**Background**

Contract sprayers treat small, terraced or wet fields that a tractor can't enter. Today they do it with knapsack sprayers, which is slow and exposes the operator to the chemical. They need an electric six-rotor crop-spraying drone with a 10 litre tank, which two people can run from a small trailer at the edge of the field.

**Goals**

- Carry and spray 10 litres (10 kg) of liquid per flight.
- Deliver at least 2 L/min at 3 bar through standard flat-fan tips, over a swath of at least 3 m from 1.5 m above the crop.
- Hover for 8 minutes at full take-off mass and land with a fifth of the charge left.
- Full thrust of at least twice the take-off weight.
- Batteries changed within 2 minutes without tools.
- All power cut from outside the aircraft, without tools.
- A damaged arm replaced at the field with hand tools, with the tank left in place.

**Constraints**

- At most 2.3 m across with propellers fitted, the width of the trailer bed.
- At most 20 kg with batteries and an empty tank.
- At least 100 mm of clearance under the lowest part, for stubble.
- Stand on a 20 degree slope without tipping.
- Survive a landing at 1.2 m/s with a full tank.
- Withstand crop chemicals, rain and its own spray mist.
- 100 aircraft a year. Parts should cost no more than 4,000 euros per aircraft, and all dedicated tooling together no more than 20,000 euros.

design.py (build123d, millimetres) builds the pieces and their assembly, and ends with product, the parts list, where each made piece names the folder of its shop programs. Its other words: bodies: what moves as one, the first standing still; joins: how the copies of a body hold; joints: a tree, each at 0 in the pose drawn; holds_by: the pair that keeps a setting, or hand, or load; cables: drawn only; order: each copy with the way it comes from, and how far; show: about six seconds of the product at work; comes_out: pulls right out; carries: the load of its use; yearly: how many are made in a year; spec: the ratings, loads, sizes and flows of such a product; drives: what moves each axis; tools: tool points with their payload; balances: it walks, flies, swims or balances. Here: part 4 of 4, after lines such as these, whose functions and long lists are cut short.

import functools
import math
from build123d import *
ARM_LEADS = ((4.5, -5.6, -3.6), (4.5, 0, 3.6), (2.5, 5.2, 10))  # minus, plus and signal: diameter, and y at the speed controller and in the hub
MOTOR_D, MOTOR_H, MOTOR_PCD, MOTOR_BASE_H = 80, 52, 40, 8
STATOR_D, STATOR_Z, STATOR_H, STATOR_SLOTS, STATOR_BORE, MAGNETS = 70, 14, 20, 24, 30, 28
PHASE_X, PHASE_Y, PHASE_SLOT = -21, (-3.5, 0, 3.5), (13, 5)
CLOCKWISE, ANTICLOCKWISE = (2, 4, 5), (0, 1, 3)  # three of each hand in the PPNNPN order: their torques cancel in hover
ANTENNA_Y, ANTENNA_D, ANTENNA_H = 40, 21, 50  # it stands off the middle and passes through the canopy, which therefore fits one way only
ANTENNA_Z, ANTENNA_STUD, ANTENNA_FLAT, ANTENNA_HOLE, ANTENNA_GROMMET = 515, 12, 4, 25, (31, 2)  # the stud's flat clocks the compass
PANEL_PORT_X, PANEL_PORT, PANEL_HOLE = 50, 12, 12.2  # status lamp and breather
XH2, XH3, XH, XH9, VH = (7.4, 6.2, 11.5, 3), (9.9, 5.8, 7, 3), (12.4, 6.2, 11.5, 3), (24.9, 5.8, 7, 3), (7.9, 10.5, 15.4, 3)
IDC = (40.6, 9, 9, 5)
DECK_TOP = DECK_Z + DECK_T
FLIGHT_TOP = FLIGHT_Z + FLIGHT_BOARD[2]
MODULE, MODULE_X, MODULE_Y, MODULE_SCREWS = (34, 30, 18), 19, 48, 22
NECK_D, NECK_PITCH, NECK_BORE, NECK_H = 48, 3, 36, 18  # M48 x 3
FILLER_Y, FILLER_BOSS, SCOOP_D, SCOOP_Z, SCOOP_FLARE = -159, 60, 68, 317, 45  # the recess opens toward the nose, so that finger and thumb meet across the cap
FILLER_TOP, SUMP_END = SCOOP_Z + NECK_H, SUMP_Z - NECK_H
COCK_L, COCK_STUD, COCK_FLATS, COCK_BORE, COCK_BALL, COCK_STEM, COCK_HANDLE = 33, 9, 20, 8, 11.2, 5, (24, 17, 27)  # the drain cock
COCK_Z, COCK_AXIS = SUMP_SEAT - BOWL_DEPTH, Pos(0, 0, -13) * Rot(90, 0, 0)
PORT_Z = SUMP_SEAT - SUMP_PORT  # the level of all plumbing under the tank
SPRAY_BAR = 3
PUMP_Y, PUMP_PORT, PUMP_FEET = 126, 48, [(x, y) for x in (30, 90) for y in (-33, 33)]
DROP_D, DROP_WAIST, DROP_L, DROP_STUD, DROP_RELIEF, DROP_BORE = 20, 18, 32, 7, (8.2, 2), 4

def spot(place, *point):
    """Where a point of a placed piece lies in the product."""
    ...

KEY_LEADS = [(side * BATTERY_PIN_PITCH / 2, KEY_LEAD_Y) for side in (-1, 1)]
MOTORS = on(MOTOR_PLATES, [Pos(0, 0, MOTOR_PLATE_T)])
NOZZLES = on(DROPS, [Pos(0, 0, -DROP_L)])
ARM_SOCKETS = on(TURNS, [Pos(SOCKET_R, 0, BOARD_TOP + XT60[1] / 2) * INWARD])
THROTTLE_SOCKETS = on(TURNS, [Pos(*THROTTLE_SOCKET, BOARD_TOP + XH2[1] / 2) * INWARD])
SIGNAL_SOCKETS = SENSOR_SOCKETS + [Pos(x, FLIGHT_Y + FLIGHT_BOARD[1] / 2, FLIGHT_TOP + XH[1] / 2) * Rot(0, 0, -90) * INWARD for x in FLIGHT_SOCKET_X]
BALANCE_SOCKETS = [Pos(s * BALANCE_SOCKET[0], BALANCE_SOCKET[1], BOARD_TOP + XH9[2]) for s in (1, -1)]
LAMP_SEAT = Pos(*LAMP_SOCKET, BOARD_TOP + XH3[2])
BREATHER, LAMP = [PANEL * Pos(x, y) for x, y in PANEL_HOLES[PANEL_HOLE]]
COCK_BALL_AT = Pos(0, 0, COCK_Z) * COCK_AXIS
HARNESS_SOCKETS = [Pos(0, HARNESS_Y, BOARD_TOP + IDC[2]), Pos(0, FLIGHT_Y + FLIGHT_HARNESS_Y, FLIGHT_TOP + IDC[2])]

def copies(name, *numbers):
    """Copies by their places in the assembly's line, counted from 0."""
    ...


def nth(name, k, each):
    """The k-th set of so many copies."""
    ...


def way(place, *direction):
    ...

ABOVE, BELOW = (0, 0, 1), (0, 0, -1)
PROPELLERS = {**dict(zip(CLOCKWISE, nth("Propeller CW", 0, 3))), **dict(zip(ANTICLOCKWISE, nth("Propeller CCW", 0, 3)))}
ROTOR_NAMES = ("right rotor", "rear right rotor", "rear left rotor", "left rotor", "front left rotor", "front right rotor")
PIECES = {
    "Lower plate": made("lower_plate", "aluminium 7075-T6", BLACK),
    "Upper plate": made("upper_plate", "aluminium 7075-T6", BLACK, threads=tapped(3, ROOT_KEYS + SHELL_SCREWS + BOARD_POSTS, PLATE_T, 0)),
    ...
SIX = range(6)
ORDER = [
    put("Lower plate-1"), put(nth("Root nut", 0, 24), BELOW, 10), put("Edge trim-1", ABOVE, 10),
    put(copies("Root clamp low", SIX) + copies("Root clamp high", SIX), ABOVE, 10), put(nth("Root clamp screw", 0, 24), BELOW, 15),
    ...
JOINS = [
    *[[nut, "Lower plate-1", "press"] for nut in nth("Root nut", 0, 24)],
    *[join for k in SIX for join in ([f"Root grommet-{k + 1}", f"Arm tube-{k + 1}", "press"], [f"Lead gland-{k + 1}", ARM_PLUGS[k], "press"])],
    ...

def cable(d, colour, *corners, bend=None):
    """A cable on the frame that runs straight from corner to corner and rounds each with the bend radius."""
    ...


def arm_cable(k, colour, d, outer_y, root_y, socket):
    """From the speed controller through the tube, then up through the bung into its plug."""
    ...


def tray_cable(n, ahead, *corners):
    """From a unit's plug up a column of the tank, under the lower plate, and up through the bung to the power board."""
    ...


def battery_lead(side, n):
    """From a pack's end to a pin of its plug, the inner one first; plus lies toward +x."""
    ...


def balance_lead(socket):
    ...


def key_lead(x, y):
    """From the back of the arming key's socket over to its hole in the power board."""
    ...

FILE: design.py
def lamp_lead():
    start, end = spot(LAMP, PANEL_PORT / 2, 0, -12), spot(LAMP_SEAT, 0, 0, XH3[3])
    return cable(3, "black", start, start + (22, 0, 0), (end.X + 4, end.Y + 22, start.Z), (end.X, end.Y, start.Z), end)


def module_lead(socket):
    start, z, face = spot(socket, 0, 0, XH[3]), DECK_TOP + MODULE[2] - 4, MODULE_Y - MODULE[1] / 2
    return cable(3, "black", start, start + (0, 5, 0), (start.X, face - 5, z), (start.X, face, z))


def antenna_leads():
    """The coaxial lead to the receiver, and the compass's four cores to the flight board."""
    z, receiver, plug = ANTENNA_Z - ANTENNA_STUD, (MODULE_X, MODULE_Y + 5, DECK_TOP + MODULE[2] + 10), spot(SIGNAL_SOCKETS[-1], 0, 0, XH[3])
    return [cable(3, "black", (2.5, ANTENNA_Y, z), (2.5, ANTENNA_Y, z - 12), (*receiver[:2], receiver[2] + 12), receiver),
            cable(3, "grey", (-1.5, ANTENNA_Y, z), (-1.5, ANTENNA_Y, z - 12), (plug.X, ANTENNA_Y - 8, plug.Z), plug)]


# Supply rails
#   44.4 V: two 25 C packs (400 A) in series, on 6 AWG leads and QS10 plugs (180 A, 400 A peak); 75 A in hover, 150 A in a climb, 250 A for seconds at full throttle.
#           The link between the packs runs through a Hall current sensor and the arming key. The key is the stop: it stands outside at the tail, goes in last, and pulled out it cuts every rail.
#           Nothing cuts the packs off in flight. The flight board reads the current, the whole and the middle voltage, and each pack's thermistor through its balance lead;
#           it holds the current to 180 A after 5 seconds, and lands on a low or hot pack. Disarming stops motors and pump, and a lost link stops the pump and starts the return.
#           Each speed controller (80 A) takes 12.5 A in hover and 42 A at most through two 12 AWG leads and an XT60 plug, and drives its motor through the phase plug (60 A).
#           Its throttle signal comes from the flight board through the harness, the power board and a lead in the same arm. The motors have no brake or encoder.
#   12 V, 5 A: fused converter on the power board; the pump (3.75 A, 4.3 A at its peak), which the flight board ramps up through a transistor,
#           on a cable with a VH plug (10 A) and a B-coded M8 plug that fits no sensor, two cores to a pole;
#           the status lamp on its own lead, green when live, and red too when the flight board arms.
#   5 V, 3 A: a second fused converter on the power board, for nothing but the flight board and, through it, receiver, radio, compass and buzzer.
#   5 V, 1 A: a short-circuit-proof converter behind the 12 V; the current sensor; flow meter, level probe and radar, each on a cable with an M8 plug and with 1k in its signal lines.
#           Through a diode it is also the flight board's second supply.
#   3.3 V, 0.2 A: regulator on the flight board. The compass has its own four-core lead (5 V and I2C), and the receiver feeds the antenna through the coaxial one.
CABLES = [
    *[arm_cable(k, colour, *lead, socket) for k in SIX for colour, lead, socket in zip(("black", "red", "white"), ARM_LEADS, (ARM_SOCKETS[k], ARM_SOCKETS[k], THROTTLE_SOCKETS[k]))],
    *[cable(3, colour, spot(MOTORS[k], PHASE_X, y, 0), spot(MOTORS[k], PHASE_X, y, STATOR_Z - 4)) for k in SIX for y, colour in zip(PHASE_Y, ("red", "yellow", "blue"))],
    *[battery_lead(side, n) for side in (1, -1) for n in (0, 1)], *map(balance_lead, BALANCE_SOCKETS), *[key_lead(*place) for place in KEY_LEADS], lamp_lead(),
    cable(6, "grey", spot(HARNESS_SOCKETS[0], 0, 0, IDC[3]), *[(0, s.position.Y, FLIGHT_TOP + 42) for s in HARNESS_SOCKETS], spot(HARNESS_SOCKETS[1], 0, 0, IDC[3]), bend=16),
    *map(module_lead, SIGNAL_SOCKETS[-3:-1]), *antenna_leads(),
    tray_cable(0, 12), tray_cable(1, 6, (-48, 45, PORT_Z + 14)), tray_cable(2, 6), tray_cable(3, 7),
]


def spin(turns):
    """Every rotor so many turns in its own sense."""
    return {name: 360 * turns * (-1 if k in CLOCKWISE else 1) for k, name in enumerate(ROTOR_NAMES)}


product = {
    "name": "Six-rotor crop sprayer, 10 litres",
    "yearly": 100,
    "pieces": PIECES,
    "bodies": {
        "frame": ["Lower plate-1"],
        **{name: [*copies("Motor bell", k), *nth("Bearing inner ring", k, 2), *copies("Circlip", k), PROPELLERS[k], *copies("Propeller cap", k), *nth("Propeller screw", k, 4)]
           for k, name in enumerate(ROTOR_NAMES)},
        "pump shaft": ["Pump rotor-1"],
        "filler cap": ["Filler cap-1", "Gasket-1", "Vent valve-1"],
        "drain handle": ["Drain cock handle-1"],
    },
    "joins": JOINS,
    "joints": [
        *[{"name": name, "type": "hinge", "on": "frame", "moves": name, "at": list(spot(MOTORS[k], 0, 0, MOTOR_H / 2)), "axis": way(MOTORS[k], *ABOVE)} for k, name in enumerate(ROTOR_NAMES)],
        {"name": "pump", "type": "hinge", "on": "frame", "moves": "pump shaft", "at": [70, PUMP_Y, PORT_Z], "axis": [1, 0, 0]},
        {"name": "filler cap", "type": "screw", "on": "frame", "moves": "filler cap", "at": [0, FILLER_Y, FILLER_TOP], "axis": [0, 0, 1], "pitch": NECK_PITCH, "range": [0, 1800], "comes_out": True},
        {"name": "drain cock", "type": "hinge", "on": "frame", "moves": "drain handle", "at": list(COCK_BALL_AT.position), "axis": way(COCK_BALL_AT, *ABOVE), "range": [0, 90],
         "holds_by": ["Drain cock body-1", "Drain cock handle-1"]},
    ],
    "drives": [
        *[{"joint": name, "by": [f"Motor base-{k + 1}", f"Motor bell-{k + 1}"], "rated": 1.8, "peak": 3.3, "speed": 28800} for k, name in enumerate(ROTOR_NAMES)],
        {"joint": "pump", "by": ["Pump body-1", "Pump rotor-1"], "rated": 0.105, "peak": 0.12, "speed": 18000},
    ],
    "tools": [{"on": "Tank-1", "at": [0, 0, 270], "payload_kg": 10}],
    "balances": True,
    "carries": [{"on": ["Tank-1"], "newtons": 100}],
    "cables": CABLES,
    "order": ORDER,
    "show": [
        {"move": {"filler cap": 1800}, "seconds": 0.7},
        {"move": {"filler cap": 0}, "seconds": 0.7},
        {"move": spin(1), "seconds": 1.2},
        {"move": spin(3), "seconds": 1.2, "steady": True},
        {"move": {**spin(9), "pump": 1440}, "seconds": 2.7, "steady": True},
    ],
    "spec": {
        "grams": 15800,
        "volts": 44.4,
        "flows": [*[{"of": "water", "bar": SPRAY_BAR, "in": [0, PUMP_Y + PUMP_PORT, PORT_Z], "out": list(spot(nozzle, 0, 0, -50)), "bore": DROP_BORE - 0.5} for nozzle in NOZZLES],
                  {"of": "water", "bar": 0.02, "in": [0, 0, COCK_Z + COCK_STUD + 3], "out": [0, 0, COCK_Z - COCK_L + 2], "open": {"drain cock": 90}, "shut": {"drain cock": 0}, "bore": COCK_BORE - 1}],
        "loads": [{"on": "Motor plate-1", "newtons": 100, "way": [0, 0, 1], "at": list(MOTORS[0].position)}, {"in": "Manifold-1", "bar": SPRAY_BAR}],  # full thrust, and the pump's pressure
    },
}
